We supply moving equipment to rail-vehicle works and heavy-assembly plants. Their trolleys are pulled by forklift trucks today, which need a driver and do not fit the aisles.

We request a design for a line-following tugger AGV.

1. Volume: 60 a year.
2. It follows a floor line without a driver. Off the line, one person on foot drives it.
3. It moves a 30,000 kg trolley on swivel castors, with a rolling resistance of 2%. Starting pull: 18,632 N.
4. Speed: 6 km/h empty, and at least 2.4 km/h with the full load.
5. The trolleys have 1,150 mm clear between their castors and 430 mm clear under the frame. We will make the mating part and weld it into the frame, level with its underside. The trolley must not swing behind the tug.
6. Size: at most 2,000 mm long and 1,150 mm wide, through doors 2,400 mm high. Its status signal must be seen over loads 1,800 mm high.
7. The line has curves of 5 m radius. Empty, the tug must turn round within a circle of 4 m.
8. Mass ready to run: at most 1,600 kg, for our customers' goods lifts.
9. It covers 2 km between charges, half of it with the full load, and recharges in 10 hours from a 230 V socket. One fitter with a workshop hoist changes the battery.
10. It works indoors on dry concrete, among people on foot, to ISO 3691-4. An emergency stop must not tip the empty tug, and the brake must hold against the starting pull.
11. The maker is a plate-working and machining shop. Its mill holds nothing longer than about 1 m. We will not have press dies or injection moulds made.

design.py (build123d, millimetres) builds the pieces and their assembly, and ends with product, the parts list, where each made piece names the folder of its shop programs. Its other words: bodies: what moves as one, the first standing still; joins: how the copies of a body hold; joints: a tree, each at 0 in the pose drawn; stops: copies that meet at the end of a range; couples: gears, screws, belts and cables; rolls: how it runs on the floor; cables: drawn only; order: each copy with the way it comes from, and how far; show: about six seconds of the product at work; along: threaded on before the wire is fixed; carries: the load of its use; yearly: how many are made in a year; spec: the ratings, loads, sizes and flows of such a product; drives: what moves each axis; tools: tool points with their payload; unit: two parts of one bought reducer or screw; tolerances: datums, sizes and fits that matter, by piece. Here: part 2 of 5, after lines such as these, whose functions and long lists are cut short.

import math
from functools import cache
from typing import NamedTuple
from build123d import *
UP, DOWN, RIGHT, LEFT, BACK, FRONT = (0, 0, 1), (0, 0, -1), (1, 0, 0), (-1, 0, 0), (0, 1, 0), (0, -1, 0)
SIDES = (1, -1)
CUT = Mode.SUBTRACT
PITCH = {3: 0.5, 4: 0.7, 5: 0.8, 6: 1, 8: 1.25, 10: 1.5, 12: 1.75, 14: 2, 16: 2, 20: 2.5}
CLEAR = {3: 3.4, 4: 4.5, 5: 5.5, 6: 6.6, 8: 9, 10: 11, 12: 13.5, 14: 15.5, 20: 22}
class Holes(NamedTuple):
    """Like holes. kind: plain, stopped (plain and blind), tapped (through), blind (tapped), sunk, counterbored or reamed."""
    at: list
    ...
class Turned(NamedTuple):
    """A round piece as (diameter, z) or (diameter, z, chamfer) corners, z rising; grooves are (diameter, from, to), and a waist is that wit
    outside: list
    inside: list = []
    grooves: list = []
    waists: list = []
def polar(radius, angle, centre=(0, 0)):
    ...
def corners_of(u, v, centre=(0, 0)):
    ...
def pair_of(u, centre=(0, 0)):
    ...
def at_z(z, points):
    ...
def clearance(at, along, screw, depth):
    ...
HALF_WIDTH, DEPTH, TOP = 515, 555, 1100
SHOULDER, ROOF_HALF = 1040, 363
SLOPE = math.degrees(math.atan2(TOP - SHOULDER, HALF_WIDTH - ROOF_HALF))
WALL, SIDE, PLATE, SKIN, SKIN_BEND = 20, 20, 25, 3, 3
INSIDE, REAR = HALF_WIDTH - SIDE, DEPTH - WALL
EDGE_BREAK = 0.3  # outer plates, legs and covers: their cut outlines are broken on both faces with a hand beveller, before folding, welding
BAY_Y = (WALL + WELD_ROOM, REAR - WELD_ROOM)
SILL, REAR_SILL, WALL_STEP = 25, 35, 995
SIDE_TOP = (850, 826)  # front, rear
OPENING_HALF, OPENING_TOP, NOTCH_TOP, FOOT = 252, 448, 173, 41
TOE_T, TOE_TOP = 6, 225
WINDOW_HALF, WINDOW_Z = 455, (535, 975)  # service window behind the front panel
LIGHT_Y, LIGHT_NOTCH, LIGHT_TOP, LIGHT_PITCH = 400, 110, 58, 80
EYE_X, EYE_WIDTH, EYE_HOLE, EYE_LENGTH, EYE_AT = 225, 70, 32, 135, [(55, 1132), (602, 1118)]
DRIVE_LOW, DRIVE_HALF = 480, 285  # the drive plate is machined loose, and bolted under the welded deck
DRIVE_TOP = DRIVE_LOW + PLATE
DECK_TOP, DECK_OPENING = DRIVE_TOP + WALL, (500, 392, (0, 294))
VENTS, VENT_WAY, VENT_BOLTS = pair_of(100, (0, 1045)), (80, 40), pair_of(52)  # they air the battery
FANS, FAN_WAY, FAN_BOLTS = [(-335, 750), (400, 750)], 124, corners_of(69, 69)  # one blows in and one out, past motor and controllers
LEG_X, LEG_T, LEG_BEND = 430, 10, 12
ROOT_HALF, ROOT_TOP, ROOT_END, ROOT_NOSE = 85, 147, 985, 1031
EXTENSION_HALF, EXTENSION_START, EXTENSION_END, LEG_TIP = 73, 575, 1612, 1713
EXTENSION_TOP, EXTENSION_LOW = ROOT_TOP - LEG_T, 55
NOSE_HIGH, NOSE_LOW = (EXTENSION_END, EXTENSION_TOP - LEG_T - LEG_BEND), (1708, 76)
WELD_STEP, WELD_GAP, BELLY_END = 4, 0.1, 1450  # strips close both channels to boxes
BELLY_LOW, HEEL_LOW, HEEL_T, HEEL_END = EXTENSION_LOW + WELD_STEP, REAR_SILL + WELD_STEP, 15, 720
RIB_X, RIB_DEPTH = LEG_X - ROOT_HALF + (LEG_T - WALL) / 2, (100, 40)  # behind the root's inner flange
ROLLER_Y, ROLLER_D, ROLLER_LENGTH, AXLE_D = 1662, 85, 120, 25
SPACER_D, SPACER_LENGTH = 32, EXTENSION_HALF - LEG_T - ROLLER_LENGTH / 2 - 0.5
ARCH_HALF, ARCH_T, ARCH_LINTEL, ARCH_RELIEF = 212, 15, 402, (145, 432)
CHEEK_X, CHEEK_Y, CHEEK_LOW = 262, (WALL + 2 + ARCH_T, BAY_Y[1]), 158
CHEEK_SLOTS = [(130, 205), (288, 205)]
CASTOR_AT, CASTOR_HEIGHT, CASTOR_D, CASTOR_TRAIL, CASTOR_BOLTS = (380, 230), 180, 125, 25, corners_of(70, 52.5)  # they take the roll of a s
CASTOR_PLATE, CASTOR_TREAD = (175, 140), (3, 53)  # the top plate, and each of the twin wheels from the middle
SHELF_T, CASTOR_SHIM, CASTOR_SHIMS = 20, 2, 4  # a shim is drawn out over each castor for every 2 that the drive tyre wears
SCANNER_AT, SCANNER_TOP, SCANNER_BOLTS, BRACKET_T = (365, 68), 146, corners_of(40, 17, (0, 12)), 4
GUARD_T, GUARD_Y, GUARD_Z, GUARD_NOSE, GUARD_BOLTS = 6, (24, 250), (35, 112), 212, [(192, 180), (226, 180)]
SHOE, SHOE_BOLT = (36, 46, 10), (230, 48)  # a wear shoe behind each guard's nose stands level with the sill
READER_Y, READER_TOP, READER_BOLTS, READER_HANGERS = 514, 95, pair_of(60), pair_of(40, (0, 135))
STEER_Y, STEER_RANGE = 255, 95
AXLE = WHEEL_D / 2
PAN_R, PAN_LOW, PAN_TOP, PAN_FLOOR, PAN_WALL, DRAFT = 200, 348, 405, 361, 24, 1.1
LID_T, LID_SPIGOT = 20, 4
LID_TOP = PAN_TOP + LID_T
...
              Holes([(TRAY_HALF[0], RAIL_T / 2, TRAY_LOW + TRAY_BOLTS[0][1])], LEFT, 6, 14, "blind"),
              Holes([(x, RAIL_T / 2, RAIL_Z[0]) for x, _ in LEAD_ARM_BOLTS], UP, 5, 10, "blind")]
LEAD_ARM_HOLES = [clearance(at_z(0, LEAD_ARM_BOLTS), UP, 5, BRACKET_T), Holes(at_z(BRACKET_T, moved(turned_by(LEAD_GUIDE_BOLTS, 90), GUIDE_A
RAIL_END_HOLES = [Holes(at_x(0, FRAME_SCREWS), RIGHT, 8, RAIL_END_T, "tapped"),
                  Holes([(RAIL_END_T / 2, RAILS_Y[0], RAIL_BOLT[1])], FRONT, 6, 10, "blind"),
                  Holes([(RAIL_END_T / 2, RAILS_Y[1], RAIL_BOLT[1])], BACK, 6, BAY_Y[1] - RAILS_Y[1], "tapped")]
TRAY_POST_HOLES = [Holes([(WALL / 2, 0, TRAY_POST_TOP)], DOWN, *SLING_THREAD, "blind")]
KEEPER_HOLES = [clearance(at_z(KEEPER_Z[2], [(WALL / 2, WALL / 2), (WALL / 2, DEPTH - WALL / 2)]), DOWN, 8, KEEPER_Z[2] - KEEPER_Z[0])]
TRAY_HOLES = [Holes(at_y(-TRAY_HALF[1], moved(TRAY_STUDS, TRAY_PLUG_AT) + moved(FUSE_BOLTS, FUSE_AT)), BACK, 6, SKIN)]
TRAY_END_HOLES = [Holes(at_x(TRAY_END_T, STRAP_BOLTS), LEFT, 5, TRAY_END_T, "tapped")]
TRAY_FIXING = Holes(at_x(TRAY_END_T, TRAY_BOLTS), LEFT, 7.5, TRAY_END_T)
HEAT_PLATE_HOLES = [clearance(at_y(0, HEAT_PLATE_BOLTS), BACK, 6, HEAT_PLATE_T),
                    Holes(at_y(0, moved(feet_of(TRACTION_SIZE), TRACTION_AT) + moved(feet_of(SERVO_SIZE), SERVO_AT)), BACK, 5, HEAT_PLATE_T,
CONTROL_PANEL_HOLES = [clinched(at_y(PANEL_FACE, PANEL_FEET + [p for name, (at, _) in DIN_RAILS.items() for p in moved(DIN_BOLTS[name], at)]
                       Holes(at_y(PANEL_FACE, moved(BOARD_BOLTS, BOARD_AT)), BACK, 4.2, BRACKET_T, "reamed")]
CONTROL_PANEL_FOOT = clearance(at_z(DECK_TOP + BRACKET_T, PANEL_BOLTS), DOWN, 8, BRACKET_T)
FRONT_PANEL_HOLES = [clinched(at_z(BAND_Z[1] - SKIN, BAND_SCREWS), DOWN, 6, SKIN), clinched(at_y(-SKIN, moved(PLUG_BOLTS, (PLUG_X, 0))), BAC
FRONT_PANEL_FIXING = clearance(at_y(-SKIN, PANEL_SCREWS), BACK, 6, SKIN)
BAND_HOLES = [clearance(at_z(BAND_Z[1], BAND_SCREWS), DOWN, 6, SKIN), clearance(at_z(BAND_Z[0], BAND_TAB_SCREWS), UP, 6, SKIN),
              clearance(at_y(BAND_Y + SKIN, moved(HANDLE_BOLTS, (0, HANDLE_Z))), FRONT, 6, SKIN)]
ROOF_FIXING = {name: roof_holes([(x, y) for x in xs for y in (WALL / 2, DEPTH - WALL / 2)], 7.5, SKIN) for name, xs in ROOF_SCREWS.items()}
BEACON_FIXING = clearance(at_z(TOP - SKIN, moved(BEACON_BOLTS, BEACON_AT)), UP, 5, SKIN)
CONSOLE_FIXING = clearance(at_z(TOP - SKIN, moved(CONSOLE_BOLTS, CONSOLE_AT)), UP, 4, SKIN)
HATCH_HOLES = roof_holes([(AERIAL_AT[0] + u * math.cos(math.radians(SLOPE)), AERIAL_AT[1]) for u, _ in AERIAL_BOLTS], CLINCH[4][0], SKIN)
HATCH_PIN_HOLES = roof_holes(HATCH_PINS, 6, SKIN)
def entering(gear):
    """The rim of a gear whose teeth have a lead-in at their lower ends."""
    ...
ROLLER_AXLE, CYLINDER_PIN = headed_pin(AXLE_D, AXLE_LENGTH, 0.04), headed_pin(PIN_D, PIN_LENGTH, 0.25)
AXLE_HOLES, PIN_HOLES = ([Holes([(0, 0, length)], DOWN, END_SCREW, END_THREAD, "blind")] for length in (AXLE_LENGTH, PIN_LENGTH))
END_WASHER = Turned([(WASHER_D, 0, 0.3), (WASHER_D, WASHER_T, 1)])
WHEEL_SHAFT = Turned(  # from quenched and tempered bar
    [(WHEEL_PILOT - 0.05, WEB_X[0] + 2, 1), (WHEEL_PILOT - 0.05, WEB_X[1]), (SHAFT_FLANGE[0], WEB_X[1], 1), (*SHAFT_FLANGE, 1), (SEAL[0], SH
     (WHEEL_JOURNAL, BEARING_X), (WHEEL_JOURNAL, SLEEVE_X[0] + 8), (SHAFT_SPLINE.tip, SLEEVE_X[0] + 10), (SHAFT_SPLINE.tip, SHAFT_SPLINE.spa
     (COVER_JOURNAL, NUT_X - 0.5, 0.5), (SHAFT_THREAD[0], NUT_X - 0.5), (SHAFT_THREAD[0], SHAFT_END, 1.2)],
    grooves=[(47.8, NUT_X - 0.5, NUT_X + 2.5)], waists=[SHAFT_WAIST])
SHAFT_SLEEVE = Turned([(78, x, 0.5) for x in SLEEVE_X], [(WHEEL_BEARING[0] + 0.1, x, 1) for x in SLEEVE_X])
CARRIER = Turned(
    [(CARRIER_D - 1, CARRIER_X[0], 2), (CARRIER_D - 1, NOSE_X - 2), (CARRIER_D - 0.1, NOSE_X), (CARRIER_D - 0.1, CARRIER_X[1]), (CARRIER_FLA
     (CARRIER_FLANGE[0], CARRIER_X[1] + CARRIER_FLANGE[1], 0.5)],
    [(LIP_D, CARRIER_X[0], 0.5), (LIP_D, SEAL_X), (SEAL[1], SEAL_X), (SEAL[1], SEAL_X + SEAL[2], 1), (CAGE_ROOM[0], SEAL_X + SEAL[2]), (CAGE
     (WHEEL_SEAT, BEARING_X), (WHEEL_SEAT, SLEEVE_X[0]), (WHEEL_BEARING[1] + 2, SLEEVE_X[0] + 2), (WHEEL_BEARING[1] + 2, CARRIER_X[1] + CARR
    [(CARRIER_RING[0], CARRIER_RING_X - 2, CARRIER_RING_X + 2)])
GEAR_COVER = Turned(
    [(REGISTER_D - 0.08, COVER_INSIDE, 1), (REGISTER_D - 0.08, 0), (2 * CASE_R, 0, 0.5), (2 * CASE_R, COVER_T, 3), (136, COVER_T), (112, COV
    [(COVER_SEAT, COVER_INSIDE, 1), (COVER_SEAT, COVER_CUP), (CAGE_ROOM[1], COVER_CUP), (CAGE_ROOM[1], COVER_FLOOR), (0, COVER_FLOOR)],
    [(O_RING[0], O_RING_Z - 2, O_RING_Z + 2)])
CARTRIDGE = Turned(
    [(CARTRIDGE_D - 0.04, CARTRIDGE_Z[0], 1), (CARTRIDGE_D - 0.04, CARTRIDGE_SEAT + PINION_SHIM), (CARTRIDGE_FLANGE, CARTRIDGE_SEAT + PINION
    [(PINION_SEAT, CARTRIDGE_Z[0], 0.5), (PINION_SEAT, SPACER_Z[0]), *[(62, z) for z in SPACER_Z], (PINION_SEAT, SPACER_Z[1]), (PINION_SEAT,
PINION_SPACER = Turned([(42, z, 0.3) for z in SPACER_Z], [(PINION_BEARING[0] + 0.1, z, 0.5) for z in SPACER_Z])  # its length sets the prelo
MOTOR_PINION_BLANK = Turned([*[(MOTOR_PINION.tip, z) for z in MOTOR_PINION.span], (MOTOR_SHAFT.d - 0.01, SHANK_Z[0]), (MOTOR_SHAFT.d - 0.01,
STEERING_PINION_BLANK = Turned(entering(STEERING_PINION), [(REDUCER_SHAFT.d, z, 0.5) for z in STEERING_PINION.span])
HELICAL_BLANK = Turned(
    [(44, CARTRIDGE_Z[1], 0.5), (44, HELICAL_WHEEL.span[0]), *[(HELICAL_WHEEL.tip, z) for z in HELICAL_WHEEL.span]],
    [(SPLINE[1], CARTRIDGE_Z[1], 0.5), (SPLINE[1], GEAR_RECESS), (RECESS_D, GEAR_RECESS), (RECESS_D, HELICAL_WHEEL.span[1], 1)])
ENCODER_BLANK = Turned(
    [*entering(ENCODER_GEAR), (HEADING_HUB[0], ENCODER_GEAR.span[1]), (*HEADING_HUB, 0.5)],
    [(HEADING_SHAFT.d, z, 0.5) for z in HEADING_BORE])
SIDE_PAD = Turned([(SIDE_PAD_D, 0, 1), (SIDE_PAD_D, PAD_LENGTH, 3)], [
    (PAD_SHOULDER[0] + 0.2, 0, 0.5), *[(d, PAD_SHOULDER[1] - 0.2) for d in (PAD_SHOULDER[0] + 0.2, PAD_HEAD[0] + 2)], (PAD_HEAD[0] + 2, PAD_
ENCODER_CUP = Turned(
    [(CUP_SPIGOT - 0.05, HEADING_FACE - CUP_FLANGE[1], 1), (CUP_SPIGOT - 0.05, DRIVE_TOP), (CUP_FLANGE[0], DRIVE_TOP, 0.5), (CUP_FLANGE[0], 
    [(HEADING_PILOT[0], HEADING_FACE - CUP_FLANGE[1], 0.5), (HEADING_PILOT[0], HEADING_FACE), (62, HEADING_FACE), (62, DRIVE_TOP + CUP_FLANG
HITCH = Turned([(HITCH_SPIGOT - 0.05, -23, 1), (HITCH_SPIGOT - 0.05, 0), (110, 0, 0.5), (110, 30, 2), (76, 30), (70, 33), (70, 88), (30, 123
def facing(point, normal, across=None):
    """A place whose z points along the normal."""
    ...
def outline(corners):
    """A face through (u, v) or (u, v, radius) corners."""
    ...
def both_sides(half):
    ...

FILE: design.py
def folded(line, thickness):
    """The section of a bent sheet that lies left of the line; a bend is (u, v, inside radius)."""
    spots = [Vector(*c[:2]) for c in line]
    lefts = [Vector(0, 0, 1).cross(b - a).normalized() for a, b in zip(spots, spots[1:])]
    near, far = [], []
    for k, corner in enumerate(line):
        a, b = lefts[max(k - 1, 0)], lefts[min(k, len(lefts) - 1)]
        other = spots[k] + (a + b) * (thickness / (1 + a.dot(b)))
        radii = (0, 0) if len(corner) < 3 else (corner[2] + thickness, corner[2])[::1 if a.cross(b).Z > 0 else -1]
        near.append((*corner[:2], radii[0]))
        far.append((other.X, other.Y, radii[1]))
    return outline(near + far[::-1])


def prism(face, axis, span, mode=Mode.ADD):
    """Extrudes a sketch over a span of the axis; it lies in YZ, XZ or XY."""
    plane, way = {"X": (Plane.YZ, RIGHT), "Y": (Plane.XZ, BACK), "Z": (Plane.XY, UP)}[axis]
    extrude(Pos(Vector(way) * span[0]) * (plane * face), span[1] - span[0], dir=way, mode=mode)


def oblong(width, height, centre=(0, 0), radius=0):
    return outline([(*c, radius) for c in corners_of(width / 2, height / 2, centre)])


def disc(d, centre=(0, 0)):
    return Pos(*centre) * Face(Wire.make_circle(d / 2))


def block(x, y, z, mode=Mode.ADD):
    prism(outline([(x[0], y[0]), (x[1], y[0]), (x[1], y[1]), (x[0], y[1])]), "Z", z, mode)


def barrel(d, span, axis="Z", centre=(0, 0), mode=Mode.ADD):
    prism(disc(d, centre), axis, span, mode)


def spun(corners, mode=Mode.ADD):
    """Revolves (radius, z) corners about z."""
    revolve(Plane.XZ * outline(corners), Axis.Z, mode=mode)


def chamfered(chain, bore=False):
    """The chain's (diameter, z) points with its chamfers worked in."""
    step, points = 1 if bore else -1, []
    full = [(chain[0][0] + step, chain[0][1]), *chain, (chain[-1][0] + step, chain[-1][1])]
    for before, (d, z, *size), after in zip(full, full[1:], full[2:]):
        for other in (before, after) if size else ():
            way = Vector((other[0] - d) / 2, other[1] - z).normalized() * size[0]
            points.append((d + 2 * way.X, z + way.Y))
        points += [] if size else [(d, z)]
    return points


def turn(piece):
    outside, inside = chamfered(piece.outside), chamfered(piece.inside, True) if piece.inside else []
    if not inside:
        inside = [(0, outside[0][1])]
    if inside[-1][0] == 0:
        inside = inside + [(0, outside[-1][1])]
    spun([(d / 2, z) for d, z in outside + inside[::-1]])
    for d, low, high in piece.grooves:
        spun([(d / 2, low), (d, low), (d, high), (d / 2, high)], CUT)


def waist(d, low, high, radius):
    spun([(d / 2, low - radius, radius), (d, low - radius), (d, high + radius), (d / 2, high + radius, radius)], CUT)


def bored(d, depth, place, lead_in=1):
    """A bore that goes down from a place, with a lead-in at its mouth."""
    add(place * Solid.revolve(Plane.XZ * outline([(0, 0), (d / 2 + lead_in, 0), (d / 2, -lead_in), (d / 2, -depth), (0, -depth)]), 360, Axis.Z), mode=CUT)


def core_of(holes):
    """Diameter and full depth of the drill that goes before a blind tap or reamer."""
    if holes.kind == "reamed":
        return holes.d - 0.2, holes.depth + 2
    pitch = holes.pitch or PITCH[holes.d]
    return round(holes.d - pitch + 0.01, 1), holes.depth + 2.5 * pitch


def drill(*sets, blind_reamed=False):
    for holes in sets:
        r, depth = holes.d / 2, holes.depth
        side = [(r, 0), (r, -depth), (0, -depth)]
        if holes.kind == "blind" or holes.kind == "reamed" and blind_reamed:
            core, deep = core_of(holes)
            side = [(r, 0), (r, -depth), (core / 2, -depth), (core / 2, -deep), (0, -deep - 0.3 * core)]
        elif holes.kind == "stopped":
            side = [(r, 0), (r, -depth), (0, -depth - 0.3 * holes.d)]
        elif holes.kind == "sunk":
            side = [(holes.head[0] / 2, 0), (r, r - holes.head[0] / 2), *side[1:]]
        elif holes.kind == "counterbored":
            side = [(holes.head[0] / 2, 0), (holes.head[0] / 2, -holes.head[1]), (r, -holes.head[1]), *side[1:]]
        cutter = Solid.revolve(Plane.XZ * outline([(0, 0), *side]), 360, Axis.Z)
        with Locations(*[facing(p, -Vector(holes.along)) for p in holes.at]):
            add(cutter, mode=CUT)


def toothed(gear, extra=0):
    """The transverse section of an involute gear of 20 degrees, with a tooth on +x."""
    slant = math.cos(math.radians(gear.helix))
    pressure = math.atan(math.tan(math.radians(20)) / slant)
    base, root, tip = gear.radius * math.cos(pressure), gear.radius - (1.25 - gear.shift) * gear.module + extra, gear.tip / 2 + extra
    thick = ((math.pi / 2 + 2 * gear.shift * math.tan(math.radians(20))) * gear.module - gear.backlash + extra) / slant / (2 * gear.radius)

    def half(r):
        angle = math.acos(min(base / r, 1))
        return math.degrees(thick + math.tan(pressure) - pressure - math.tan(angle) + angle)

    start, step, edges = max(root, base), 360 / gear.teeth, []
    radii = [start + (tip - start) * (k / 5) ** 1.5 for k in range(6)]
    for middle in (k * step for k in range(gear.teeth)):
        for s in SIDES:
            edges.append(Edge.make_spline([Vector(polar(r, middle + s * half(r))) for r in radii]))
            if root < start:
                edges.append(Edge.make_line(polar(root, middle + s * half(start)), polar(start, middle + s * half(start))))
        edges.append(Edge.make_three_point_arc(*[polar(tip, middle + s * half(tip)) for s in (-1, 0, 1)]))
        edges.append(Edge.make_three_point_arc(*[polar(root, middle + a) for a in (half(start), step / 2, step - half(start))]))
    face = Face(Wire.combine(edges)[0])
    if base - root > 2:
        face = face.fillet_2d(gear.module / 2, [v for v in face.vertices() if Vector(v).length < root + 0.01])
    return face if face.normal_at().Z > 0 else -face


def teeth(gear):
    low, high = gear.span
    if gear.helix:
        add(Solid.extrude_linear_with_rotation(Pos(0, 0, low) * toothed(gear), (0, 0, low), (0, 0, high - low), gear.twist(high - low)))
    else:
        prism(toothed(gear), "Z", gear.span)


def bore_out(piece):
    inside = chamfered(piece.inside, True)
    spun([(0, inside[0][1]), *[(d / 2, z) for d, z in inside], (0, inside[-1][1])], CUT)


def keyway(shaft, span):
    block((0, shaft.d / 2 + shaft.rise), (-shaft.width / 2, shaft.width / 2), span, CUT)


def lead_in(gear):
    (_, low, size), r = entering(gear)[0], gear.tip / 2
    spun([(r - size, low), (r + 1, low), (r + 1, low + size + 1)], CUT)


def shaft_keyway(shaft, middle):
    prism(oblong(shaft.width, shaft.length, (0, middle), shaft.width / 2), "X", (shaft.d / 2 - shaft.sink, shaft.d), CUT)


def spline_section(major, width):
    """The straight splines with round crests; their valleys lie inside the minor diameter."""
    count, minor = SPLINE[:2]
    bars = [Rot(0, 0, k * 360 / count) * oblong(major, width, (major / 2, 0)) for k in range(count)]
    return ((disc(minor - 2) + bars) & disc(major)).faces()[0]


def bevel_teeth(gear):
    """Cuts the gaps of a spiral bevel gear, whose flanks are spherical involutes."""
    pressure, pitch, middle = math.radians(BEVEL_PRESSURE), gear.cone(), gear.reach - BEVEL_FACE / 2
    base, root, top = math.asin(math.sin(pitch) * math.cos(pressure)), gear.cone(gear.addendum - BEVEL_DEPTH[1]), gear.cone(gear.addendum + 0.5)
    thick = math.pi * BEVEL_MODULE / 2 + (2 * gear.addendum - BEVEL_DEPTH[0]) * math.tan(pressure) - BEVEL_BACKLASH / 2
    twist = gear.hand * math.tan(math.radians(BEVEL_SPIRAL)) / (middle * math.sin(pitch))

    def involute(cone):
        cone = max(cone, base + 1e-9)
        return math.acos(math.cos(cone) / math.cos(base)) / math.sin(base) - math.acos(math.tan(base) / math.tan(cone))

    def ray(cone, side, reach):
        half = math.pi / gear.teeth - thick / (BEVEL_MODULE * gear.teeth) - involute(pitch) + involute(cone)
        angle = side * half + twist * (reach - middle)
        return Vector(math.sin(cone) * math.cos(angle), math.sin(cone) * math.sin(angle), math.cos(cone))

    def point(cone, side, station):
        """Where a line of the flank pierces the flat section at this cone distance."""
        reach = station
        for _ in range(4):
            reach = station / ray(cone, side, reach).dot(ray(pitch, 0, station))
        return ray(cone, side, reach) * reach + Vector(0, 0, gear.apex)

    sections, steps = [], 2 if root > base else 6  # a crown wheel's flanks are almost straight
    for station in (middle + (BEVEL_FACE + 8) * k / 8 for k in range(-4, 5)):
        left, right = ([point(root + (top - root) * k / steps, side, station) for k in range(steps + 1)] for side in SIDES)
        crest = point(gear.cone(gear.addendum + 6), 0, station)
        sections.append(Wire([Edge.make_spline(left), Edge.make_line(left[-1], crest), Edge.make_line(crest, right[-1]), Edge.make_spline(right[::-1]), Edge.make_line(right[0], left[0])]))
    with PolarLocations(0, gear.teeth, gear.first):
        add(Solid.make_loft(sections), mode=CUT)


def cut_edges(sheet):
    """The outline of a flat or folded sheet, on both of its faces."""
    beside, edges = {}, []
    for face in sheet.faces():
        for edge in face.edges():
            beside.setdefault(edge, []).append(face)
    for largest in sheet.faces().sort_by(SortBy.AREA)[-2:]:
        skin = [largest]
        for face in skin:
            for edge in face.edges().filter_by(GeomType.LINE):
                skin += [f for f in beside[edge] if f not in skin and f.normal_at(edge @ 0.5).dot(face.normal_at(edge @ 0.5)) > 0.9999]
        edges += [edge for face in skin for edge in face.outer_wire().edges() if any(f not in skin for f in beside[edge])]
    return edges


def break_edges(edges, size):
    """With a size of 0 the piece stays as the laser leaves it."""
    if size:
        chamfer(edges, size)


def drafted(axis, at, outward):
    """Trims a cast face to the draft: it is highest on the parting, y = 0."""
    drop = 300 * math.tan(math.radians(DRAFT))
    corners = [(-300, at - outward * drop), (0, at), (300, at - outward * drop), (300, at + outward * 100), (-300, at + outward * 100)]
    prism(outline(corners if axis == "Z" else [c[::-1] for c in corners]), "X" if axis == "Z" else "Z", (-500, 500), CUT)


# ================================================================ chassis
def wall_crown():
    """The right half of a wall's top, which carries the top cover."""
    lean, x = math.radians(SLOPE), HALF_WIDTH - SKIN - 0.5
    shoulder = SHOULDER + (HALF_WIDTH - x) * math.tan(lean) - SKIN / math.cos(lean)
    return [(HALF_WIDTH, WALL_STEP, 1), (x, WALL_STEP), (x, shoulder, 8), (ROOF_HALF - SKIN * math.tan(lean / 2), TOP - SKIN, 8)]


def keeper_notch():  # under the hatch
    block((KEEPER_X - 0.5, KEEPER_X + WALL + 0.5), (0, WALL), (KEEPER_Z[0], TOP), CUT)


@cache
def make_front_wall(edge=EDGE_BREAK):
    notch = HALF_WIDTH - FOOT
    with BuildPart() as part:
        prism(outline(both_sides([(OPENING_HALF, OPENING_TOP), (OPENING_HALF, NOTCH_TOP, 12), (notch, NOTCH_TOP, 5), (notch, SILL, 6), (HALF_WIDTH, SILL, 6), *wall_crown()])), "Y", (0, WALL))
        prism(oblong(2 * WINDOW_HALF, WINDOW_Z[1] - WINDOW_Z[0], (0, sum(WINDOW_Z) / 2), 25), "Y", (0, WALL), CUT)
        prism(oblong(62, 140, (GLAND_AT[0], GLAND_AT[1] - 39), 31), "Y", (0, WALL), CUT)  # open to the window: gland and leads come off with the panel
        keeper_notch()
        drill(*FRONT_WALL_HOLES)
        break_edges(cut_edges(part), edge)
    return part.part


@cache
def make_rear_wall(edge=EDGE_BREAK):
    with BuildPart() as part:
        prism(outline(both_sides([(HALF_WIDTH, REAR_SILL, 1), *wall_crown()])), "Y", (0, WALL))
        for at in HOSE_WAYS:
            barrel(HOSE_WAY_D, (0, WALL), "Y", at, CUT)
        for at in VENTS:
            prism(oblong(*VENT_WAY, at, 10), "Y", (0, WALL), CUT)
        for at in FANS:
            prism(oblong(FAN_WAY, FAN_WAY, at, 6), "Y", (0, WALL), CUT)
        keeper_notch()
        break_edges(part.edges().filter_by(Plane.XZ), edge)  # the openings too, which hands and hoses pass
        drill(*REAR_WALL_HOLES)
    return part.part


@cache
def make_side_plate(edge=EDGE_BREAK):
    front, back = LIGHT_Y - LIGHT_NOTCH / 2, LIGHT_Y + LIGHT_NOTCH / 2
    with BuildPart() as part:
        prism(outline([(WALL, SILL), (front, SILL, 4), (front, LIGHT_TOP, 4), (back, LIGHT_TOP, 4), (back, SILL, 4), (REAR - 35, SILL), (REAR, REAR_SILL),
                       (REAR, SIDE_TOP[1]), (WALL, SIDE_TOP[0])]), "X", (0, SIDE))
        drill(*SIDE_PLATE_HOLES)
        break_edges(cut_edges(part), edge)
    return part.part


@cache
def make_toe_block():
    with BuildPart() as part:
        prism(oblong(FOOT - 4, TOE_TOP - SILL - 2, (0, (TOE_TOP + SILL + 2) / 2), 6), "Y", (-TOE_T, 0))
    return part.part


@cache
def make_drive_deck():
    with BuildPart() as part:
        block((-INSIDE, INSIDE), (WALL, REAR), (0, WALL))
        prism(oblong(*DECK_OPENING, 12), "Z", (0, WALL), CUT)
        for at in DECK_WAYS:
            prism(oblong(106, 36, at, 12), "Z", (0, WALL), CUT)
        drill(*DECK_HOLES)
    return part.part


@cache
def make_drive_plate():  # the wheel's load presses it against the deck
    centre = (0, STEER_Y)
    with BuildPart() as part:
        prism(outline(both_sides([(DRIVE_HALF, y, 6) for y in BAY_Y])), "Z", (0, PLATE))
        barrel(2 * TOOTH_R, (0, PLATE), "Z", centre, CUT)
        with BuildSketch():  # two teeth stay, which stop the steering
            with Locations(centre):
                Circle(DECK_HOLE_R)
            for s in SIDES:
                add(outline([polar(r, s * a, centre) for r, a in zip((60, 200, 200, 60), sorted(TOOTH_ANGLES * 2))]), mode=CUT)
        extrude(amount=PLATE, mode=CUT)
        bored(RING_SPLIT + 0.06, RING_RECESS, facing((*centre, 0), DOWN))  # seat and pilot of the slewing ring
        for d, at in ((REDUCER_SPIGOT, STEERING_AT), (CUP_SPIGOT, HEADING_AT)):
            bored(d, PLATE, Pos(*at, PLATE))
        for at in moved(RING_SCREW_WAYS, centre):
            barrel(22, (0, PLATE), "Z", at, CUT)
        drill(*DRIVE_PLATE_HOLES)
    return part.part


def lifting_eye(foot):
    half = EYE_WIDTH / 2
    with BuildPart() as part:
        prism(outline([(half, half, half), (-half, half, half), *foot, (half, -EYE_LENGTH, 5)]), "X", (0, WALL))
        barrel(EYE_HOLE, (0, WALL), "X", mode=CUT)
    return part.part


@cache
def make_lifting_eye():
    return lifting_eye([(-EYE_WIDTH / 2, -EYE_LENGTH, 5)])


@cache
def make_rear_eye():  # its foot reaches forward to the rear wall
    wall = DEPTH - EYE_AT[1][0]
    return lifting_eye([(-EYE_WIDTH / 2, -20), (wall, -32), (wall, -EYE_LENGTH, 5)])


# ================================================================ legs
def channel_section(half, top):
    return folded([(half, 0), (half, top, LEG_BEND), (-half, top, LEG_BEND), (-half, 0)], LEG_T)


@cache
def make_leg_root(edge=EDGE_BREAK):
    bend_end = ROOT_TOP - LEG_T - LEG_BEND
    with BuildPart() as part:
        prism(channel_section(ROOT_HALF, ROOT_TOP), "Y", (DEPTH, ROOT_NOSE + 20))
        prism(outline([(DEPTH, REAR_SILL), (860, REAR_SILL), (930, 48), (ROOT_NOSE - 8, 54, 25), (ROOT_NOSE + 4, bend_end - 8, 38), (ROOT_END, bend_end - 1), (ROOT_END, ROOT_TOP + 1), (DEPTH, ROOT_TOP + 1)]),
              "X", (-ROOT_HALF, ROOT_HALF), Mode.INTERSECT)
        drill(*LEG_ROOT_HOLES)
        break_edges(cut_edges(part), edge)
    return part.part


@cache
def make_leg_extension(edge=EDGE_BREAK):
    with BuildPart() as part:
        prism(channel_section(EXTENSION_HALF, EXTENSION_TOP), "Y", (EXTENSION_START, LEG_TIP))
        prism(outline([(EXTENSION_START, EXTENSION_LOW), (1455, EXTENSION_LOW), (ROLLER_Y - 22, 14, 20), (ROLLER_Y + 34, 14, 15), (LEG_TIP, 50), NOSE_LOW, NOSE_HIGH,
                       (EXTENSION_END, EXTENSION_TOP + 1), (EXTENSION_START, EXTENSION_TOP + 1)]), "X", (-EXTENSION_HALF, EXTENSION_HALF), Mode.INTERSECT)
        drill(*EXTENSION_HOLES)
        break_edges(cut_edges(part), edge)
    return part.part


@cache
def make_leg_belly(edge=EDGE_BREAK):
    half = EXTENSION_HALF - LEG_T - WELD_GAP
    with BuildPart() as part:
        block((-half, half), (EXTENSION_START, BELLY_END), (0, LEG_T))
        break_edges(cut_edges(part), edge)
    return part.part


@cache
def make_leg_heel():
    half = ROOT_HALF - LEG_T - WELD_GAP
    with BuildPart() as part:
        block((-half, half), (DEPTH, HEEL_END), (0, HEEL_T))
        drill(*HEEL_HOLES)
    return part.part


@cache
def make_leg_rib(edge=EDGE_BREAK):
    foot, head = (REAR - depth for depth in RIB_DEPTH)
    with BuildPart() as part:
        prism(outline([(REAR, REAR_SILL), (REAR, DRIVE_TOP - 12), (REAR - 12, DRIVE_TOP), (head, DRIVE_TOP), (foot, ROOT_TOP + 15, 40), (foot, REAR_SILL, 10)]), "X", (0, WALL))
        break_edges(cut_edges(part), edge)
    return part.part


@cache
def make_leg_nose():
    length, half = math.dist(NOSE_HIGH, NOSE_LOW), EXTENSION_HALF - 2
    with BuildPart() as part:
        prism(outline(both_sides([(half, 0), (half, length, 6)])), "Z", (0, LEG_T))
    return part.part


def turned_piece(profile, holes=()):
    with BuildPart() as part:
        turn(profile)
        drill(*holes)
    return part.part


@cache
def make_roller_axle():
    return turned_piece(ROLLER_AXLE, AXLE_HOLES)


@cache
def make_roller_spacer():
    with BuildPart() as part:
        barrel(SPACER_D, (0, SPACER_LENGTH))
        barrel(AXLE_D + 0.4, (0, SPACER_LENGTH), mode=CUT)
    return part.part


@cache
def make_end_washer():
    return turned_piece(END_WASHER, WASHER_HOLES)


# ================================================================ wheel housing
@cache
def make_wheel_arch(edge=EDGE_BREAK):
    outer, (relief, relief_top) = CHEEK_X + WALL, ARCH_RELIEF
    with BuildPart() as part:
        prism(outline(both_sides([(relief, relief_top, 8), (relief, ARCH_LINTEL, 5), (ARCH_HALF, ARCH_LINTEL, 8), (ARCH_HALF, CHEEK_LOW, 5), (outer, CHEEK_LOW), (outer, DRIVE_LOW)])), "Y", (0, ARCH_T))
        drill(*ARCH_HOLES)
        break_edges(cut_edges(part), edge)
    return part.part


@cache
def make_cheek():
    with BuildPart() as part:
        block((0, WALL), CHEEK_Y, (CHEEK_LOW, DRIVE_LOW))
        for at in CHEEK_SLOTS:
            prism(oblong(28, 48, at, 14), "X", (0, WALL), CUT)
        drill(*CHEEK_HOLES)
    return part.part


@cache
def make_castor_shelf():
    wall, (u, v) = INSIDE - CASTOR_AT[0], (size / 2 for size in CASTOR_PLATE)
    with BuildPart() as part:
        prism(outline([(wall, -v), (wall, v), (-u, v, 10), (-u, -v, 10)]), "Z", (0, SHELF_T))
        drill(*SHELF_HOLES)
    return part.part

@cache
def make_castor_shim():  # it draws out backward once the screws are slack
    (width, length), (u, v) = CASTOR_PLATE, CASTOR_BOLTS[0]
    with BuildPart() as part:
        prism(oblong(width, length, radius=5), "Z", (0, CASTOR_SHIM))
        for s in SIDES:
            prism(oblong(CLEAR[10], length + CLEAR[10], (s * u, v - length / 2), CLEAR[10] / 2), "Z", (0, CASTOR_SHIM), CUT)
    return part.part


@cache
def make_scanner_bracket():
    with BuildPart() as part:
        prism(folded([(WALL, 225), (WALL, SCANNER_TOP, BRACKET_T), (118, SCANNER_TOP)], BRACKET_T), "X", (-56, 56))
        drill(*SCANNER_BRACKET_HOLES)
    return part.part


def foot_guard():
    (front, back), (low, high), inner = GUARD_Y, GUARD_Z, CHEEK_X - GUARD_T
    with BuildPart() as part:
        prism(folded([(GUARD_NOSE, front), (CHEEK_X, front, GUARD_T), (CHEEK_X, back)], GUARD_T), "Z", (low, 212))
        prism(outline([(0, high), (172, high, 8), (172, 212), (0, 212)]), "X", (0, CHEEK_X), CUT)
        prism(outline([(back - 30, low), (back, low), (back, low + 18)]), "X", (inner, CHEEK_X), CUT)
        for at in GUARD_BOLTS:  # the slots set the gap to the floor
            prism(oblong(CLEAR[8], 28, at, CLEAR[8] / 2), "X", (inner, CHEEK_X), CUT)
        for y in (75, 125):
            barrel(20, (inner, CHEEK_X), "X", (y, (low + high) / 2), CUT)
        barrel(CLEAR[8], (front, front + GUARD_T), "Y", SHOE_BOLT, CUT)
    return part.part


@cache
def make_right_foot_guard():
    return foot_guard()


@cache
def make_left_foot_guard():
    with BuildPart() as part:
        add(foot_guard())
        mirror(about=Plane.YZ, mode=Mode.REPLACE)
    return part.part


@cache
def make_guard_shoe():
    with BuildPart() as part:
        prism(oblong(*SHOE[:2], radius=5), "Y", (0, SHOE[2]))
        drill(*SHOE_HOLES)
    return part.part


@cache
def make_reader_bracket():
    with BuildPart() as part:
        prism(folded([(READER_Y - 20, READER_TOP), (REAR, READER_TOP, SKIN_BEND), (REAR, 150)], SKIN), "X", (-80, 80))
        drill(*READER_BRACKET_HOLES)
    return part.part


# ================================================================ drive unit
def pan_outline(r, lobe):
    return (disc(2 * r) + disc(2 * lobe, (LAY, 0))).faces()[0]


def pan_hollows():
    """The oil room of the helical stage, whose wall carries the neck, and the calm pocket beside it."""
    pocket = (disc(2 * (PAN_R - PAN_WALL)) - pan_outline(PINION_WALL_R, LOBE_R + 2)).faces()[0]
    return pan_outline(PINION_ROOM, LOBE_ROOM), pocket.fillet_2d(12, [v for v in pocket.vertices() if abs(v.Y) > 1])


@cache
def housing_skin():
    """The outside of the gear housing: round pan over the wheel, ribbed neck, crown wheel case and the boss of the bearing carrier."""
    neck, flare = NECK_HALF
    with BuildPart() as case:
        with BuildSketch(Plane.YZ.offset(CASE_X[0])) as side:
            with Locations((0, AXLE)):
                Circle(CASE_R)
            add(outline(both_sides([(neck, AXLE), (neck, PAN_LOW - 28, 30), (flare, PAN_LOW + 8)])))
            fillet([v for v in side.vertices() if abs(abs(v.X) - neck) < 0.1 and v.Y < AXLE + CASE_R - 10], 14)
        extrude(amount=CASE_X[1] - CASE_X[0])
        drafted("X", CASE_X[0], -1)
        drafted("X", CASE_X[1] - 2, 1)
        barrel(2 * CASE_R, (CASE_X[1] - 10, CASE_X[1]), "X", (0, AXLE))  # land of the cover
        nose = outline([(0, NOSE_X), (NOSE_D[0] / 2, NOSE_X), (NOSE_D[1] / 2, CASE_X[0] - 6, 10), (NOSE_D[1] / 2 + 16, CASE_FLOOR - 4), (0, CASE_FLOOR - 4)])
        add(facing((0, 0, AXLE), RIGHT, DOWN) * Solid.revolve(Plane.XZ * nose, 360, Axis.Z))
        drafted("X", NOSE_X, -1)
    with BuildPart() as part:
        for r, x in ((PAN_R, 0), (LOBE_R, LAY)):
            with BuildPart(mode=Mode.PRIVATE) as dish:
                spun([(0, PAN_LOW - 1), (r, PAN_LOW - 1, 16), (r, PAN_TOP), (0, PAN_TOP)])
                drafted("Z", PAN_LOW, -1)
            add(Pos(x, 0) * dish.part)
        add(case.part)
        root = [e for e in part.edges().filter_by(GeomType.LINE) if all(abs(v.Z - PAN_LOW) < 4 and CASE_X[0] - 1 < v.X < CASE_X[1] for v in e.vertices())]
        fillet([e for e in root if abs((e % 0).Y) > 0.9], 5)
        (inner, outer), taper = NECK_RIB_X, NECK_RIB * math.tan(math.radians(DRAFT))
        prism(outline([(inner, 0), (inner + taper, -NECK_RIB, 5), (outer - taper, -NECK_RIB, 5), (outer, 0), (outer - taper, NECK_RIB, 5), (inner + taper, NECK_RIB, 5)]), "Z", (AXLE, PAN_LOW + 8))
        fillet(part.edges(Select.NEW), 3)
    return part.part


def housing_room(stock=0):
    """The gear room, with so much machining stock left on its seats."""
    with BuildPart() as part:
        for hollow in pan_hollows():
            prism(hollow, "Z", (PAN_FLOOR, PAN_TOP + 1))
        fillet(part.edges().group_by(Axis.Z)[0], 6)
        rise = CARTRIDGE_SEAT + stock - PAN_FLOOR
        with Locations((LAY, 0, PAN_FLOOR)):
            Cone(PAD_D / 2 + 6, PAD_D / 2 + 6 - 3 * rise, rise, align=(Align.CENTER, Align.CENTER, Align.MIN), mode=CUT)
        barrel(CARTRIDGE_D - 2 * stock, (CARTRIDGE_Z[0] - 8, PAN_TOP), "Z", (LAY, 0))
        bore, seat, land = CARRIER_D / 2 - stock, CARRIER_X[1] + stock, CARRIER_FLANGE[0] / 2 + 4
        steps = [(bore, NOSE_X - 1), (bore, seat - LEAD_IN), (bore + LEAD_IN, seat), (land - seat + CASE_FLOOR, seat), (land, CASE_FLOOR)]
        if stock:
            mouth = [(CASE_ROOM, CASE_X[1] + 1)]
        else:
            mouth = [(CASE_ROOM, CASE_X[1] - REGISTER_DEPTH), (REGISTER_D / 2, CASE_X[1] - REGISTER_DEPTH),
                     (REGISTER_D / 2, CASE_X[1] - LEAD_IN), (REGISTER_D / 2 + LEAD_IN + 1, CASE_X[1] + 1)]
        profile = outline([(0, NOSE_X - 1), *steps, (CASE_ROOM, CASE_FLOOR, 4), *mouth, (0, CASE_X[1] + 1)])
        add(facing((0, 0, AXLE), RIGHT, DOWN) * Solid.revolve(Plane.XZ * profile, 360, Axis.Z))
    return part.part


@cache
def make_gear_housing():
    with BuildPart() as part:
        add(housing_skin())
        add(housing_room(), mode=CUT)
        block((-PINION_WALL_R - 5, 5 - PINION_ROOM), (-CALM_WAY[0] / 2, CALM_WAY[0] / 2), (CALM_WAY[1], PAN_TOP), CUT)
        drill(*HOUSING_TOP_HOLES, *HOUSING_SIDE_HOLES, *HOUSING_OIL_HOLES, blind_reamed=True)
    return part.part


@cache
def make_turntable_plate():  # machined on both sides, and bedded on the housing with liquid sealant
    top, r = LID_T + LID_SPIGOT, RING_SPLIT / 2 + 0.05
    with BuildPart() as part:
        prism(pan_outline(PAN_R, LOBE_R), "Z", (0, LID_T))
        spun([(0, LID_T), (r, LID_T), (r, top - 1), (r - 1, top), (0, top)])  # pilot of the toothed ring
        bored(MOTOR_SPIGOT, top, Pos(0, 0, top))
        drill(*LID_HOLES, *SPIGOT_HOLES)
    return part.part


@cache
def make_gear_cover():
    return turned_piece(GEAR_COVER, COVER_HOLES)


@cache
def make_pinion_cartridge():
    return turned_piece(CARTRIDGE, CARTRIDGE_HOLES)


@cache
def make_pinion_spacer():
    return turned_piece(PINION_SPACER)


@cache
def make_pinion_shim():
    with BuildPart() as part:
        barrel(CARTRIDGE_FLANGE, (0, PINION_SHIM))
        barrel(CARTRIDGE_D + 0.6, (0, PINION_SHIM), mode=CUT)
        drill(clearance(at_z(PINION_SHIM, CARTRIDGE_BOLTS), DOWN, 6, PINION_SHIM))
    return part.part


@cache
def make_bearing_carrier():
    return turned_piece(CARRIER, CARRIER_HOLES)


@cache
def make_shaft_sleeve():
    return turned_piece(SHAFT_SLEEVE)


@cache
def make_wheel_shaft():
    low, high = SHAFT_SPLINE.span
    with BuildPart() as part:
        turn(WHEEL_SHAFT)
        barrel(SHAFT_SPLINE.tip + 2, (low, high), mode=CUT)
        teeth(SHAFT_SPLINE)
        waist(*SHAFT_WAIST)
        drill(*SHAFT_HOLES)
    return part.part


@cache
def make_motor_pinion():
    with BuildPart() as part:
        teeth(MOTOR_PINION)
        turn(Turned(MOTOR_PINION_BLANK.outside[2:]))
        shaft_keyway(MOTOR_SHAFT, sum(SHANK_Z) / 2)
        drill(*MOTOR_PINION_HOLES)
    return part.part


@cache
def make_steering_pinion():
    with BuildPart() as part:
        teeth(STEERING_PINION)
        lead_in(STEERING_PINION)
        bore_out(STEERING_PINION_BLANK)
        keyway(REDUCER_SHAFT, STEERING_PINION.span)
    return part.part


@cache
def make_helical_wheel():
    with BuildPart() as part:
        teeth(HELICAL_WHEEL)
        turn(Turned(HELICAL_BLANK.outside[:2]))
        bore_out(HELICAL_BLANK)
        prism(spline_section(*SPLINE_SLOT), "Z", (CARTRIDGE_Z[1], GEAR_RECESS), CUT)
    return part.part


@cache
def make_encoder_gear():
    with BuildPart() as part:
        teeth(ENCODER_GEAR)
        lead_in(ENCODER_GEAR)
        turn(Turned(ENCODER_BLANK.outside[2:]))
        bore_out(ENCODER_BLANK)
        keyway(HEADING_SHAFT, HEADING_BORE)
        drill(*ENCODER_GEAR_HOLES)
    return part.part


@cache
def make_stop_block():
    with BuildPart() as part:
        prism(outline(both_sides([(STOP_WIDTH / 2, 0), (STOP_WIDTH / 2, DRIVE_TOP - MOTOR_FOOT, 3)])), "X", (-PLATE / 2, PLATE / 2))
        drill(*STOP_BLOCK_HOLES)
    return part.part


@cache
def make_encoder_cup():
    return turned_piece(ENCODER_CUP, CUP_HOLES)


def gear_guard(floor, angle):
    """A cup round a pinion and its nip, open toward the ring on -x and clear of the gear housing's lobe at the stop."""
    axis, room = (-MESH, 0), STEERING_PINION.tip + 8
    with BuildPart() as part:
        barrel(162, (DRIVE_LOW - GEAR_GUARD_T, DRIVE_LOW))
        barrel(room + 2 * GEAR_GUARD_T, (floor - GEAR_GUARD_T, DRIVE_LOW))
        barrel(room, (floor, DRIVE_LOW), mode=CUT)
        barrel(RING_GEAR.tip + 6, (0, DRIVE_LOW), "Z", axis, CUT)
        barrel(2 * LOBE_R + 6, (0, LID_TOP + 3), "Z", polar(LAY, STEER_RANGE + 4 - angle, axis), CUT)
        drill(GEAR_GUARD_HOLES)
    return part.part


@cache
def make_pinion_guard():
    return gear_guard(STEERING_PINION.span[0] - WASHER_T - 3, STEERING_ANGLE)


@cache
def make_encoder_guard():
    return gear_guard(ENCODER_GEAR.span[0] - 4, HEADING_ANGLE)


# ================================================================ lift
@cache
def make_mast_channel():
    width, height, wall = CHANNEL
    with BuildPart() as part:
        prism(outline(both_sides([(width / 2, 0), (width / 2, height), (width / 2 - wall, height), (width / 2 - wall, wall)])), "Z", (0, CHANNEL_TOP - MAST_BASE))
        barrel(PIN_WAY, (0, wall), "Y", (0, LUG_HEIGHT), CUT)
        drill(*CHANNEL_HOLES)
        chamfer(part.edges().group_by(Axis.Z)[-1], EDGE_BREAK)  # the sawn top end is broken by hand
    return part.part


@cache
def make_mast_foot(edge=EDGE_BREAK):  # its middle ends short, so that the carriage plate comes down over bare floor
    outer, inner, middle = MAST_X + 12, MAST_X - CHANNEL[1], CARRIAGE_Y[1] - DEPTH - 5
    with BuildPart() as part:
        prism(outline(both_sides([(inner, middle, 10), (inner, CHANNEL[0]), (outer, CHANNEL[0], 12), (outer, 0)])), "Z", (0, PLATE))
        break_edges(cut_edges(part), edge)
    return part.part


@cache
def make_mast_guard(edge=EDGE_BREAK):
    half, (front, back) = MAST_X + SKIN, MAST_GUARD_Y
    with BuildPart() as part:
        prism(folded([(half, front), (half, back + SKIN, SKIN_BEND), (-half, back + SKIN, SKIN_BEND), (-half, front)], SKIN), "Z", MAST_GUARD_Z)
        drill(*MAST_GUARD_HOLES)
        break_edges(cut_edges(part), edge)
    return part.part


@cache
def make_side_pad():
    return turned_piece(SIDE_PAD)


@cache
def make_pad_shim():  # the pad screw's shoulder clamps it
    with BuildPart() as part:
        barrel(SIDE_PAD_D, (0, PAD_SHIM))
        barrel(PAD_THREAD[0] + 0.5, (0, PAD_SHIM), mode=CUT)
    return part.part


@cache
def make_cylinder_lug():
    half = LUG_WIDTH / 2
    with BuildPart() as part:
        prism(outline(both_sides([(half, -LUG_HEIGHT), (half, half, half)])), "Z", (0, WALL))
        bored(PIN_D, WALL, Pos(0, 0, WALL))
    return part.part


@cache
def make_cylinder_pin():
    return turned_piece(CYLINDER_PIN, PIN_HOLES)


@cache
def make_carriage_cheek():
    (front, back), (low, high) = CARRIAGE_Y, CARRIAGE_Z
    with BuildPart() as part:
        prism(outline([(front, low, 10), (back, low, 10), (back, high), (front, high, 10)]), "X", (0, PLATE))
        for z in GUIDE_Z:
            for x, way in ((PLATE, RIGHT), (0, LEFT)):
                bored(GUIDE_STUD[0], PLATE / 2, facing((x, MAST_Y, z), way))
        barrel(PIN_WAY, (0, PLATE), "X", (MAST_Y, HIGH_PIN), CUT)
        drill(*CARRIAGE_CHEEK_HOLES)
    return part.part


@cache
def make_carriage_plate(edge=EDGE_BREAK):
    low, high = COUPLING_LOW - 35, CARRIAGE_Z[1]
    with BuildPart() as part:
        prism(oblong(2 * CARRIAGE_HALF, high - low, (0, (low + high) / 2), 8), "Y", (0, PLATE))
        drill(*CARRIAGE_PLATE_HOLES)
        break_edges(cut_edges(part), edge)
    return part.part


@cache
def make_carriage_bridge():
    with BuildPart() as part:
        block((-CARRIAGE_X, CARRIAGE_X), CARRIAGE_Y, (0, PLATE))
    return part.part


@cache
def make_shear_key(edge=EDGE_BREAK):
    with BuildPart() as part:
        prism(oblong(COUPLING_SIZE[0], PLATE, (0, -PLATE / 2)), "Y", (0, WALL))
        break_edges(cut_edges(part), edge)
    return part.part


@cache
def make_coupling_plate(edge=EDGE_BREAK):
    with BuildPart() as part:
        prism(oblong(*COUPLING_SIZE, (0, COUPLING_LOW + COUPLING_SIZE[1] / 2), 10), "Y", (0, PLATE))
        drill(*COUPLING_PLATE_HOLES)
        break_edges(cut_edges(part), edge)
    return part.part


@cache
def make_coupling_arm(edge=EDGE_BREAK):
    half, root = HITCHES[0][0] + ARM_ROUND, COUPLING_FACE + PLATE - HITCH_Y
    with BuildPart() as part:
        prism(outline(both_sides([(COUPLING_SIZE[0] / 2 - 4, root), (half, root + 36, 20), (half, ARM_ROUND, ARM_ROUND)])), "Z", (0, PLATE))
        for at in HITCHES:
            bored(HITCH_SPIGOT, PLATE, Pos(*at, PLATE))
        drill(*ARM_HOLES)
        break_edges(cut_edges(part), edge)
    return part.part


@cache
def make_coupling_gusset():
    reach, drop = HITCH_Y - COUPLING_FACE - PLATE, ARM_TOP - PLATE - COUPLING_LOW - 8
    with BuildPart() as part:
        prism(outline([(0, 0), (0, -drop), (25, -drop), (reach, -20), (reach, 0)]), "X", (0, WALL))
    return part.part


@cache
def make_coupling_pin():
    return turned_piece(HITCH, HITCH_HOLES)


# ================================================================ battery and electrics
@cache
def make_battery_rail():
    low, mouth, top = RAIL_Z
    with BuildPart() as part:
        prism(outline([(-RAIL_HALF, low), (RAIL_HALF, low), (RAIL_HALF, mouth, 8), (TRAY_HALF[0], mouth), (TRAY_HALF[0], top), (-RAIL_HALF, top, 8)]), "Y", (0, RAIL_T))
        for s in SIDES:  # open slots, which take up the width of the welded body
            prism(oblong(20, CLEAR[6], (s * (RAIL_BOLT[0] + 5), RAIL_BOLT[1]), CLEAR[6] / 2), "Y", (0, RAIL_T), CUT)
        drill(*RAIL_HOLES)
    return part.part


@cache
def make_rail_end():
    (front, back), (near, far) = BAY_Y, RAILS_Y
    with BuildPart() as part:
        prism(outline([(front, RAIL_END_LOW, 8), (back, RAIL_END_LOW, 8), (back, RAIL_POST), (far, RAIL_POST), (far, RAIL_Z[0]), (near, RAIL_Z[0]), (near, RAIL_POST),
                       (near - 20, RAIL_POST), (front, RAIL_END_LOW + 45, 8)]), "X", (0, RAIL_END_T))
        prism(oblong(far - near - 60, 60, (BATTERY_Y, (RAIL_END_LOW + RAIL_Z[0]) / 2), 30), "X", (0, RAIL_END_T), CUT)
        drill(*RAIL_END_HOLES)
    return part.part


@cache
def make_battery_tray():
    length, half = TRAY_HALF
    with BuildPart() as part:
        prism(folded([(-half, TRAY_HEIGHT), (-half, 0, SKIN_BEND), (half, 0, SKIN_BEND), (half, TRAY_HEIGHT)], SKIN), "X", (-length, length))
        for travel in (0, TRAY_TRAVEL):
            prism(oblong(12, 10, (PLUNGER_AT[0] - travel, PLUNGER_AT[1]), 5), "Y", (-half, SKIN - half), CUT)
        drill(*TRAY_HOLES)
    return part.part


def tray_end(ears):
    half, (reach, height), z = TRAY_HALF[1], TRAY_EAR, TRAY_BOLTS[0][1]
    ear = [(half, z - height / 2), (half + reach, z - height / 2, 4), (half + reach, z + height / 2, 4), (half, z + height / 2)]
    with BuildPart() as part:
        prism(outline(both_sides([(half, 0, SKIN + SKIN_BEND), *ear * ears, (half, TRAY_HEIGHT, 3)])), "X", (0, TRAY_END_T))
        drill(*TRAY_END_HOLES, *[TRAY_FIXING] * ears)
    return part.part


@cache
def make_tray_end():
    return tray_end(False)


@cache
def make_tray_face():  # its ears stop on the steps of the rails, and are screwed to them under the hatch
    return tray_end(True)


@cache
def make_tray_post():  # it stands between the middle blocks, and its tenon goes through lid and strap
    half, shoulder = TRAY_HALF[1] - SKIN - WELD_GAP, SKIN + BLOCK[2]
    with BuildPart() as part:
        prism(outline(both_sides([(half, SKIN, 5), (half, 45), (TRAY_POST / 2, 80, 20), (TRAY_POST / 2, shoulder), (TRAY_TENON / 2, shoulder), (TRAY_TENON / 2, TRAY_POST_TOP, 2)])), "X", (0, WALL))
        drill(*TRAY_POST_HOLES)
    return part.part

@cache
def make_battery_keeper():  # it lies in notches of both walls
    seat, low, screws, top = KEEPER_Z
    end = [(40, low), (30, seat), (1, seat, 2), (1, screws, 2), (22, screws), (32, top)]
    with BuildPart() as part:
        prism(outline(end + [(DEPTH - y, *rest) for y, *rest in reversed(end)]), "X", (0, WALL))
        drill(*KEEPER_HOLES)
    return part.part


def tenon_way(span):
    prism(oblong(WALL + 0.6, TRAY_TENON + 0.6), "Z", span, CUT)


@cache
def make_tray_handle():
    half = GRIP_SPAN / 2
    with BuildPart() as part:
        with BuildLine() as path:
            FilletPolyline((0, -half), (GRIP_REACH, -half), (GRIP_REACH, half), (0, half), radius=GRIP_BEND)
        with BuildSketch(Plane.YZ), Locations((-half, 0)):
            Circle(GRIP_D / 2)
        sweep(path=path.line)
    return part.part


@cache
def make_battery_lid():  # it keeps hatch and tools off the links and terminals; the strap's legs locate it
    half = TRAY_HALF[0] + TRAY_END_T + SKIN
    with BuildPart() as part:
        prism(oblong(2 * half, 2 * TRAY_HALF[1] + 4, radius=10), "Z", (0, SKIN))
        tenon_way((0, SKIN))
        for s in SIDES:
            block((s * (half - SKIN - SKIN_BEND), s * half), (-STRAP_WIDTH / 2 - 0.3, STRAP_WIDTH / 2 + 0.3), (0, SKIN), CUT)
    return part.part


@cache
def make_battery_strap():
    half, low = TRAY_HALF[0] + TRAY_END_T + SKIN, STRAP_BOLTS[0][1] - 16
    with BuildPart() as part:
        prism(folded([(half, low), (half, STRAP_TOP, SKIN_BEND), (-half, STRAP_TOP, SKIN_BEND), (-half, low)], SKIN), "Y", (-STRAP_WIDTH / 2, STRAP_WIDTH / 2))
        tenon_way((STRAP_TOP - SKIN, STRAP_TOP))
        for at in STRAP_BOLTS:  # the slots set it down on the lid
            prism(oblong(CLEAR[5], 13, at, CLEAR[5] / 2), "X", (-half, half), CUT)
    return part.part


@cache
def make_battery_link():  # its slots suit both pitches of the blocks
    near, far = BLOCK_PITCH / 2, BLOCKS_X[2]
    with BuildPart() as part:
        prism(oblong(2 * far + 28, 26, radius=13), "Z", (0, LINK_T))
        for at in pair_of((near + far) / 2):
            prism(oblong(far - near + CLEAR[8], CLEAR[8], at, CLEAR[8] / 2), "Z", (0, LINK_T), CUT)
    return part.part


@cache
def make_lead_arm():
    width, front, back = LEAD_ARM
    with BuildPart() as part:
        prism(oblong(width, back - front, (GUIDE_AT[0], (front + back) / 2), 6), "Z", (0, BRACKET_T))
        drill(*LEAD_ARM_HOLES)
    return part.part


@cache
def make_controller_plate():
    (left, right), (low, high) = HEAT_PLATE_X, HEAT_PLATE_Z
    with BuildPart() as part:
        prism(oblong(right - left, high - low, ((left + right) / 2, (low + high) / 2), 8), "Y", (0, HEAT_PLATE_T))
        drill(*HEAT_PLATE_HOLES)
    return part.part


@cache
def make_control_panel():
    back = PANEL_FACE + BRACKET_T
    with BuildPart() as part:
        prism(folded([(PANEL_FOOT, DECK_TOP), (back, DECK_TOP, BRACKET_T), (back, PANEL_TOP)], BRACKET_T), "X", PANEL_X)
        for at in PANEL_WAYS:
            prism(oblong(*WAY, at, WAY[1] / 2), "Y", (PANEL_FACE, back), CUT)
        drill(*CONTROL_PANEL_HOLES, CONTROL_PANEL_FOOT)
    return part.part


@cache
def make_output_board():
    with BuildPart() as part:
        prism(oblong(*BOARD_SIZE), "Z", (0, BOARD_T))
        drill(Holes(at_z(BOARD_T, BOARD_BOLTS), DOWN, 3.2, BOARD_T))
    return part.part


# ================================================================ covers
@cache
def make_front_panel(edge=EDGE_BREAK):
    ledge, low, relief = BAND_Z[1] - SKIN, OPENING_TOP + 1, LEDGE_HALF + 5
    foot, crest, rise = PANEL_CREST
    with BuildPart() as part:
        prism(outline(both_sides([(LEDGE_HALF, ledge + 10), (relief, ledge + 10), (relief, low, 3), (HALF_WIDTH, low, 3), (HALF_WIDTH, SHOULDER, 9), (ROOF_HALF, TOP, 9),
                                  (foot, TOP, 9), (crest, TOP + rise, 9)])), "Y", (-SKIN, 0))
        prism(folded([(LEDGE_Y, ledge - SKIN), (0, ledge - SKIN, SKIN_BEND), (0, ledge + 10)], SKIN), "X", (-LEDGE_HALF, LEDGE_HALF))  # carries the band
        barrel(GLAND_THREAD + 0.5, (-SKIN, 0), "Y", GLAND_AT, CUT)
        barrel(BUTTON_HOLE, (-SKIN, 0), "Y", LOCK_AT, CUT)
        prism(oblong(*WAY, (PLUG_X, PLUG_WAY), WAY[1] / 2), "Y", (-SKIN, 0), CUT)
        block((PLUG_X - 9, PLUG_X + 9), (-SKIN, 0), (low, PLUG_WAY), CUT)  # the unscrewed socket's leads slip out here, so that the panel comes off
        drill(*FRONT_PANEL_HOLES, FRONT_PANEL_FIXING)
        break_edges(cut_edges(part), edge)
    return part.part


def splay_band(side, edge):
    """Trims the band's end, which widens toward the wall; the cut stays square to the sheet round both bends."""
    (low, high), top, bottom = BAND_Z, BAND_BEND + SKIN, SKIN_BEND + SKIN
    run = [((0, high), 90), *[(polar(top, a, (BAND_Y + top, high - top)), a) for a in range(90, 181, 10)],
           *[(polar(bottom, a, (BAND_Y + bottom, low + bottom)), a) for a in range(180, 271, 15)], ((0, low), 270)]
    sections = []
    for at, normal in run:
        end = BAND_HALF + (at[0] - BAND_Y) * math.tan(math.radians(BAND_SPLAY))
        cut = [(end - edge - 1, -SKIN - 1), (end, edge - SKIN), (end, -edge), (end - edge - 1, 1)] if edge else [(end, -SKIN - 1), (end, 1)]
        sections.append(Wire.make_polygon([(side * x, *polar(out, normal, at)) for x, out in (*cut, (HALF_WIDTH + 1, 1), (HALF_WIDTH + 1, -SKIN - 1))]))
    add(Solid.make_loft(sections, ruled=True), mode=CUT)


@cache
def make_front_band(edge=EDGE_BREAK):
    (low, high), (half, notch, slots) = BAND_Z, PLUG_NOTCH
    with BuildPart() as part:
        prism(folded([(-SKIN - SKIN_BEND - 0.2, high), (BAND_Y, high, BAND_BEND), (BAND_Y, low, SKIN_BEND), (WALL - 1, low)], SKIN), "X", (-HALF_WIDTH, HALF_WIDTH))
        for s in SIDES:
            block((s * BAND_TAB, s * HALF_WIDTH), (-SKIN, WALL), (low, low + SKIN), CUT)
            splay_band(s, edge)
        block((PLUG_X - half, PLUG_X + half), (BAND_Y, 0), (notch, high), CUT)
        for s in SIDES:
            block((PLUG_X + s * half, PLUG_X + s * (half - 9)), (BAND_Y, 0), (slots, high), CUT)
        drill(*BAND_HOLES)
        break_edges([e for e in cut_edges(part) if abs(e.center().X) < BAND_HALF - SKIN], edge)
    return part.part


@cache
def make_band_end():
    low, high, slant = BAND_Z[0] + SKIN, BAND_Z[1] - SKIN, math.cos(math.radians(BAND_SPLAY))
    length = (-BAND_Y - 2.5 * SKIN) / slant
    with BuildPart() as part:
        prism(outline([(length, low), (length, high), (0, high, BAND_BEND / slant), (0, low, SKIN_BEND / slant)]), "X", (0, SKIN))
    return part.part


def roof_sheet(side, inner_edge):
    """Side skirt, shoulder and top as far as the inner edge; the skirt drops between the walls."""
    line = [(side * HALF_WIDTH, SIDE_TOP[1]), (side * HALF_WIDTH, SHOULDER, ROOF_BEND), (side * ROOF_HALF, TOP, ROOF_BEND), (inner_edge, TOP)]
    prism(folded(line[::side], SKIN), "Y", (0, DEPTH))
    prism(outline([(WALL + 1, SIDE_TOP[0] + 1.5), (REAR - 1, SIDE_TOP[1] + 1.5), (REAR - 1, WALL_STEP + 1.5), (DEPTH, WALL_STEP + 1.5), (DEPTH, TOP), (0, TOP),
                   (0, WALL_STEP + 1.5), (WALL + 1, WALL_STEP + 1.5)]), "X", (-HALF_WIDTH, HALF_WIDTH), Mode.INTERSECT)
    drill(*roof_holes([(side * MARKER_AT[0], MARKER_AT[1])], BUTTON_HOLE, SKIN))


@cache
def make_top_cover(edge=EDGE_BREAK):
    sheet = (TOP - SKIN, TOP)
    with BuildPart() as part:
        roof_sheet(-1, SEAM - 1)
        for s in SIDES:
            prism(oblong(WALL + 6, EYE_WIDTH + 6, (s * (EYE_X + WALL / 2), EYE_AT[0][0]), 3), "Z", sheet, CUT)
        for at in BUTTONS.values():
            barrel(BUTTON_HOLE, sheet, "Z", at, CUT)
        barrel(20, sheet, "Z", BEACON_AT, CUT)
        prism(oblong(44, 130, (CONSOLE_AT[0], CONSOLE_AT[1] + 24), 22), "Z", sheet, CUT)
        drill(*ROOF_FIXING["cover"], BEACON_FIXING, CONSOLE_FIXING)
        break_edges(cut_edges(part), edge)
    return part.part


@cache
def make_battery_hatch(edge=EDGE_BREAK):
    with BuildPart() as part:
        roof_sheet(1, SEAM + 1)
        for at in TOP_PULLS:
            prism(oblong(*PULL, at, 3), "Z", (TOP - SKIN, TOP), CUT)
        prism(oblong(*PULL[::-1], SIDE_PULL, 3), "X", (HALF_WIDTH - SKIN, HALF_WIDTH), CUT)
        drill(*ROOF_FIXING["hatch"], *HATCH_HOLES, *HATCH_PIN_HOLES, *roof_holes([AERIAL_AT], 12, SKIN))
        break_edges(cut_edges(part), edge)
    return part.part
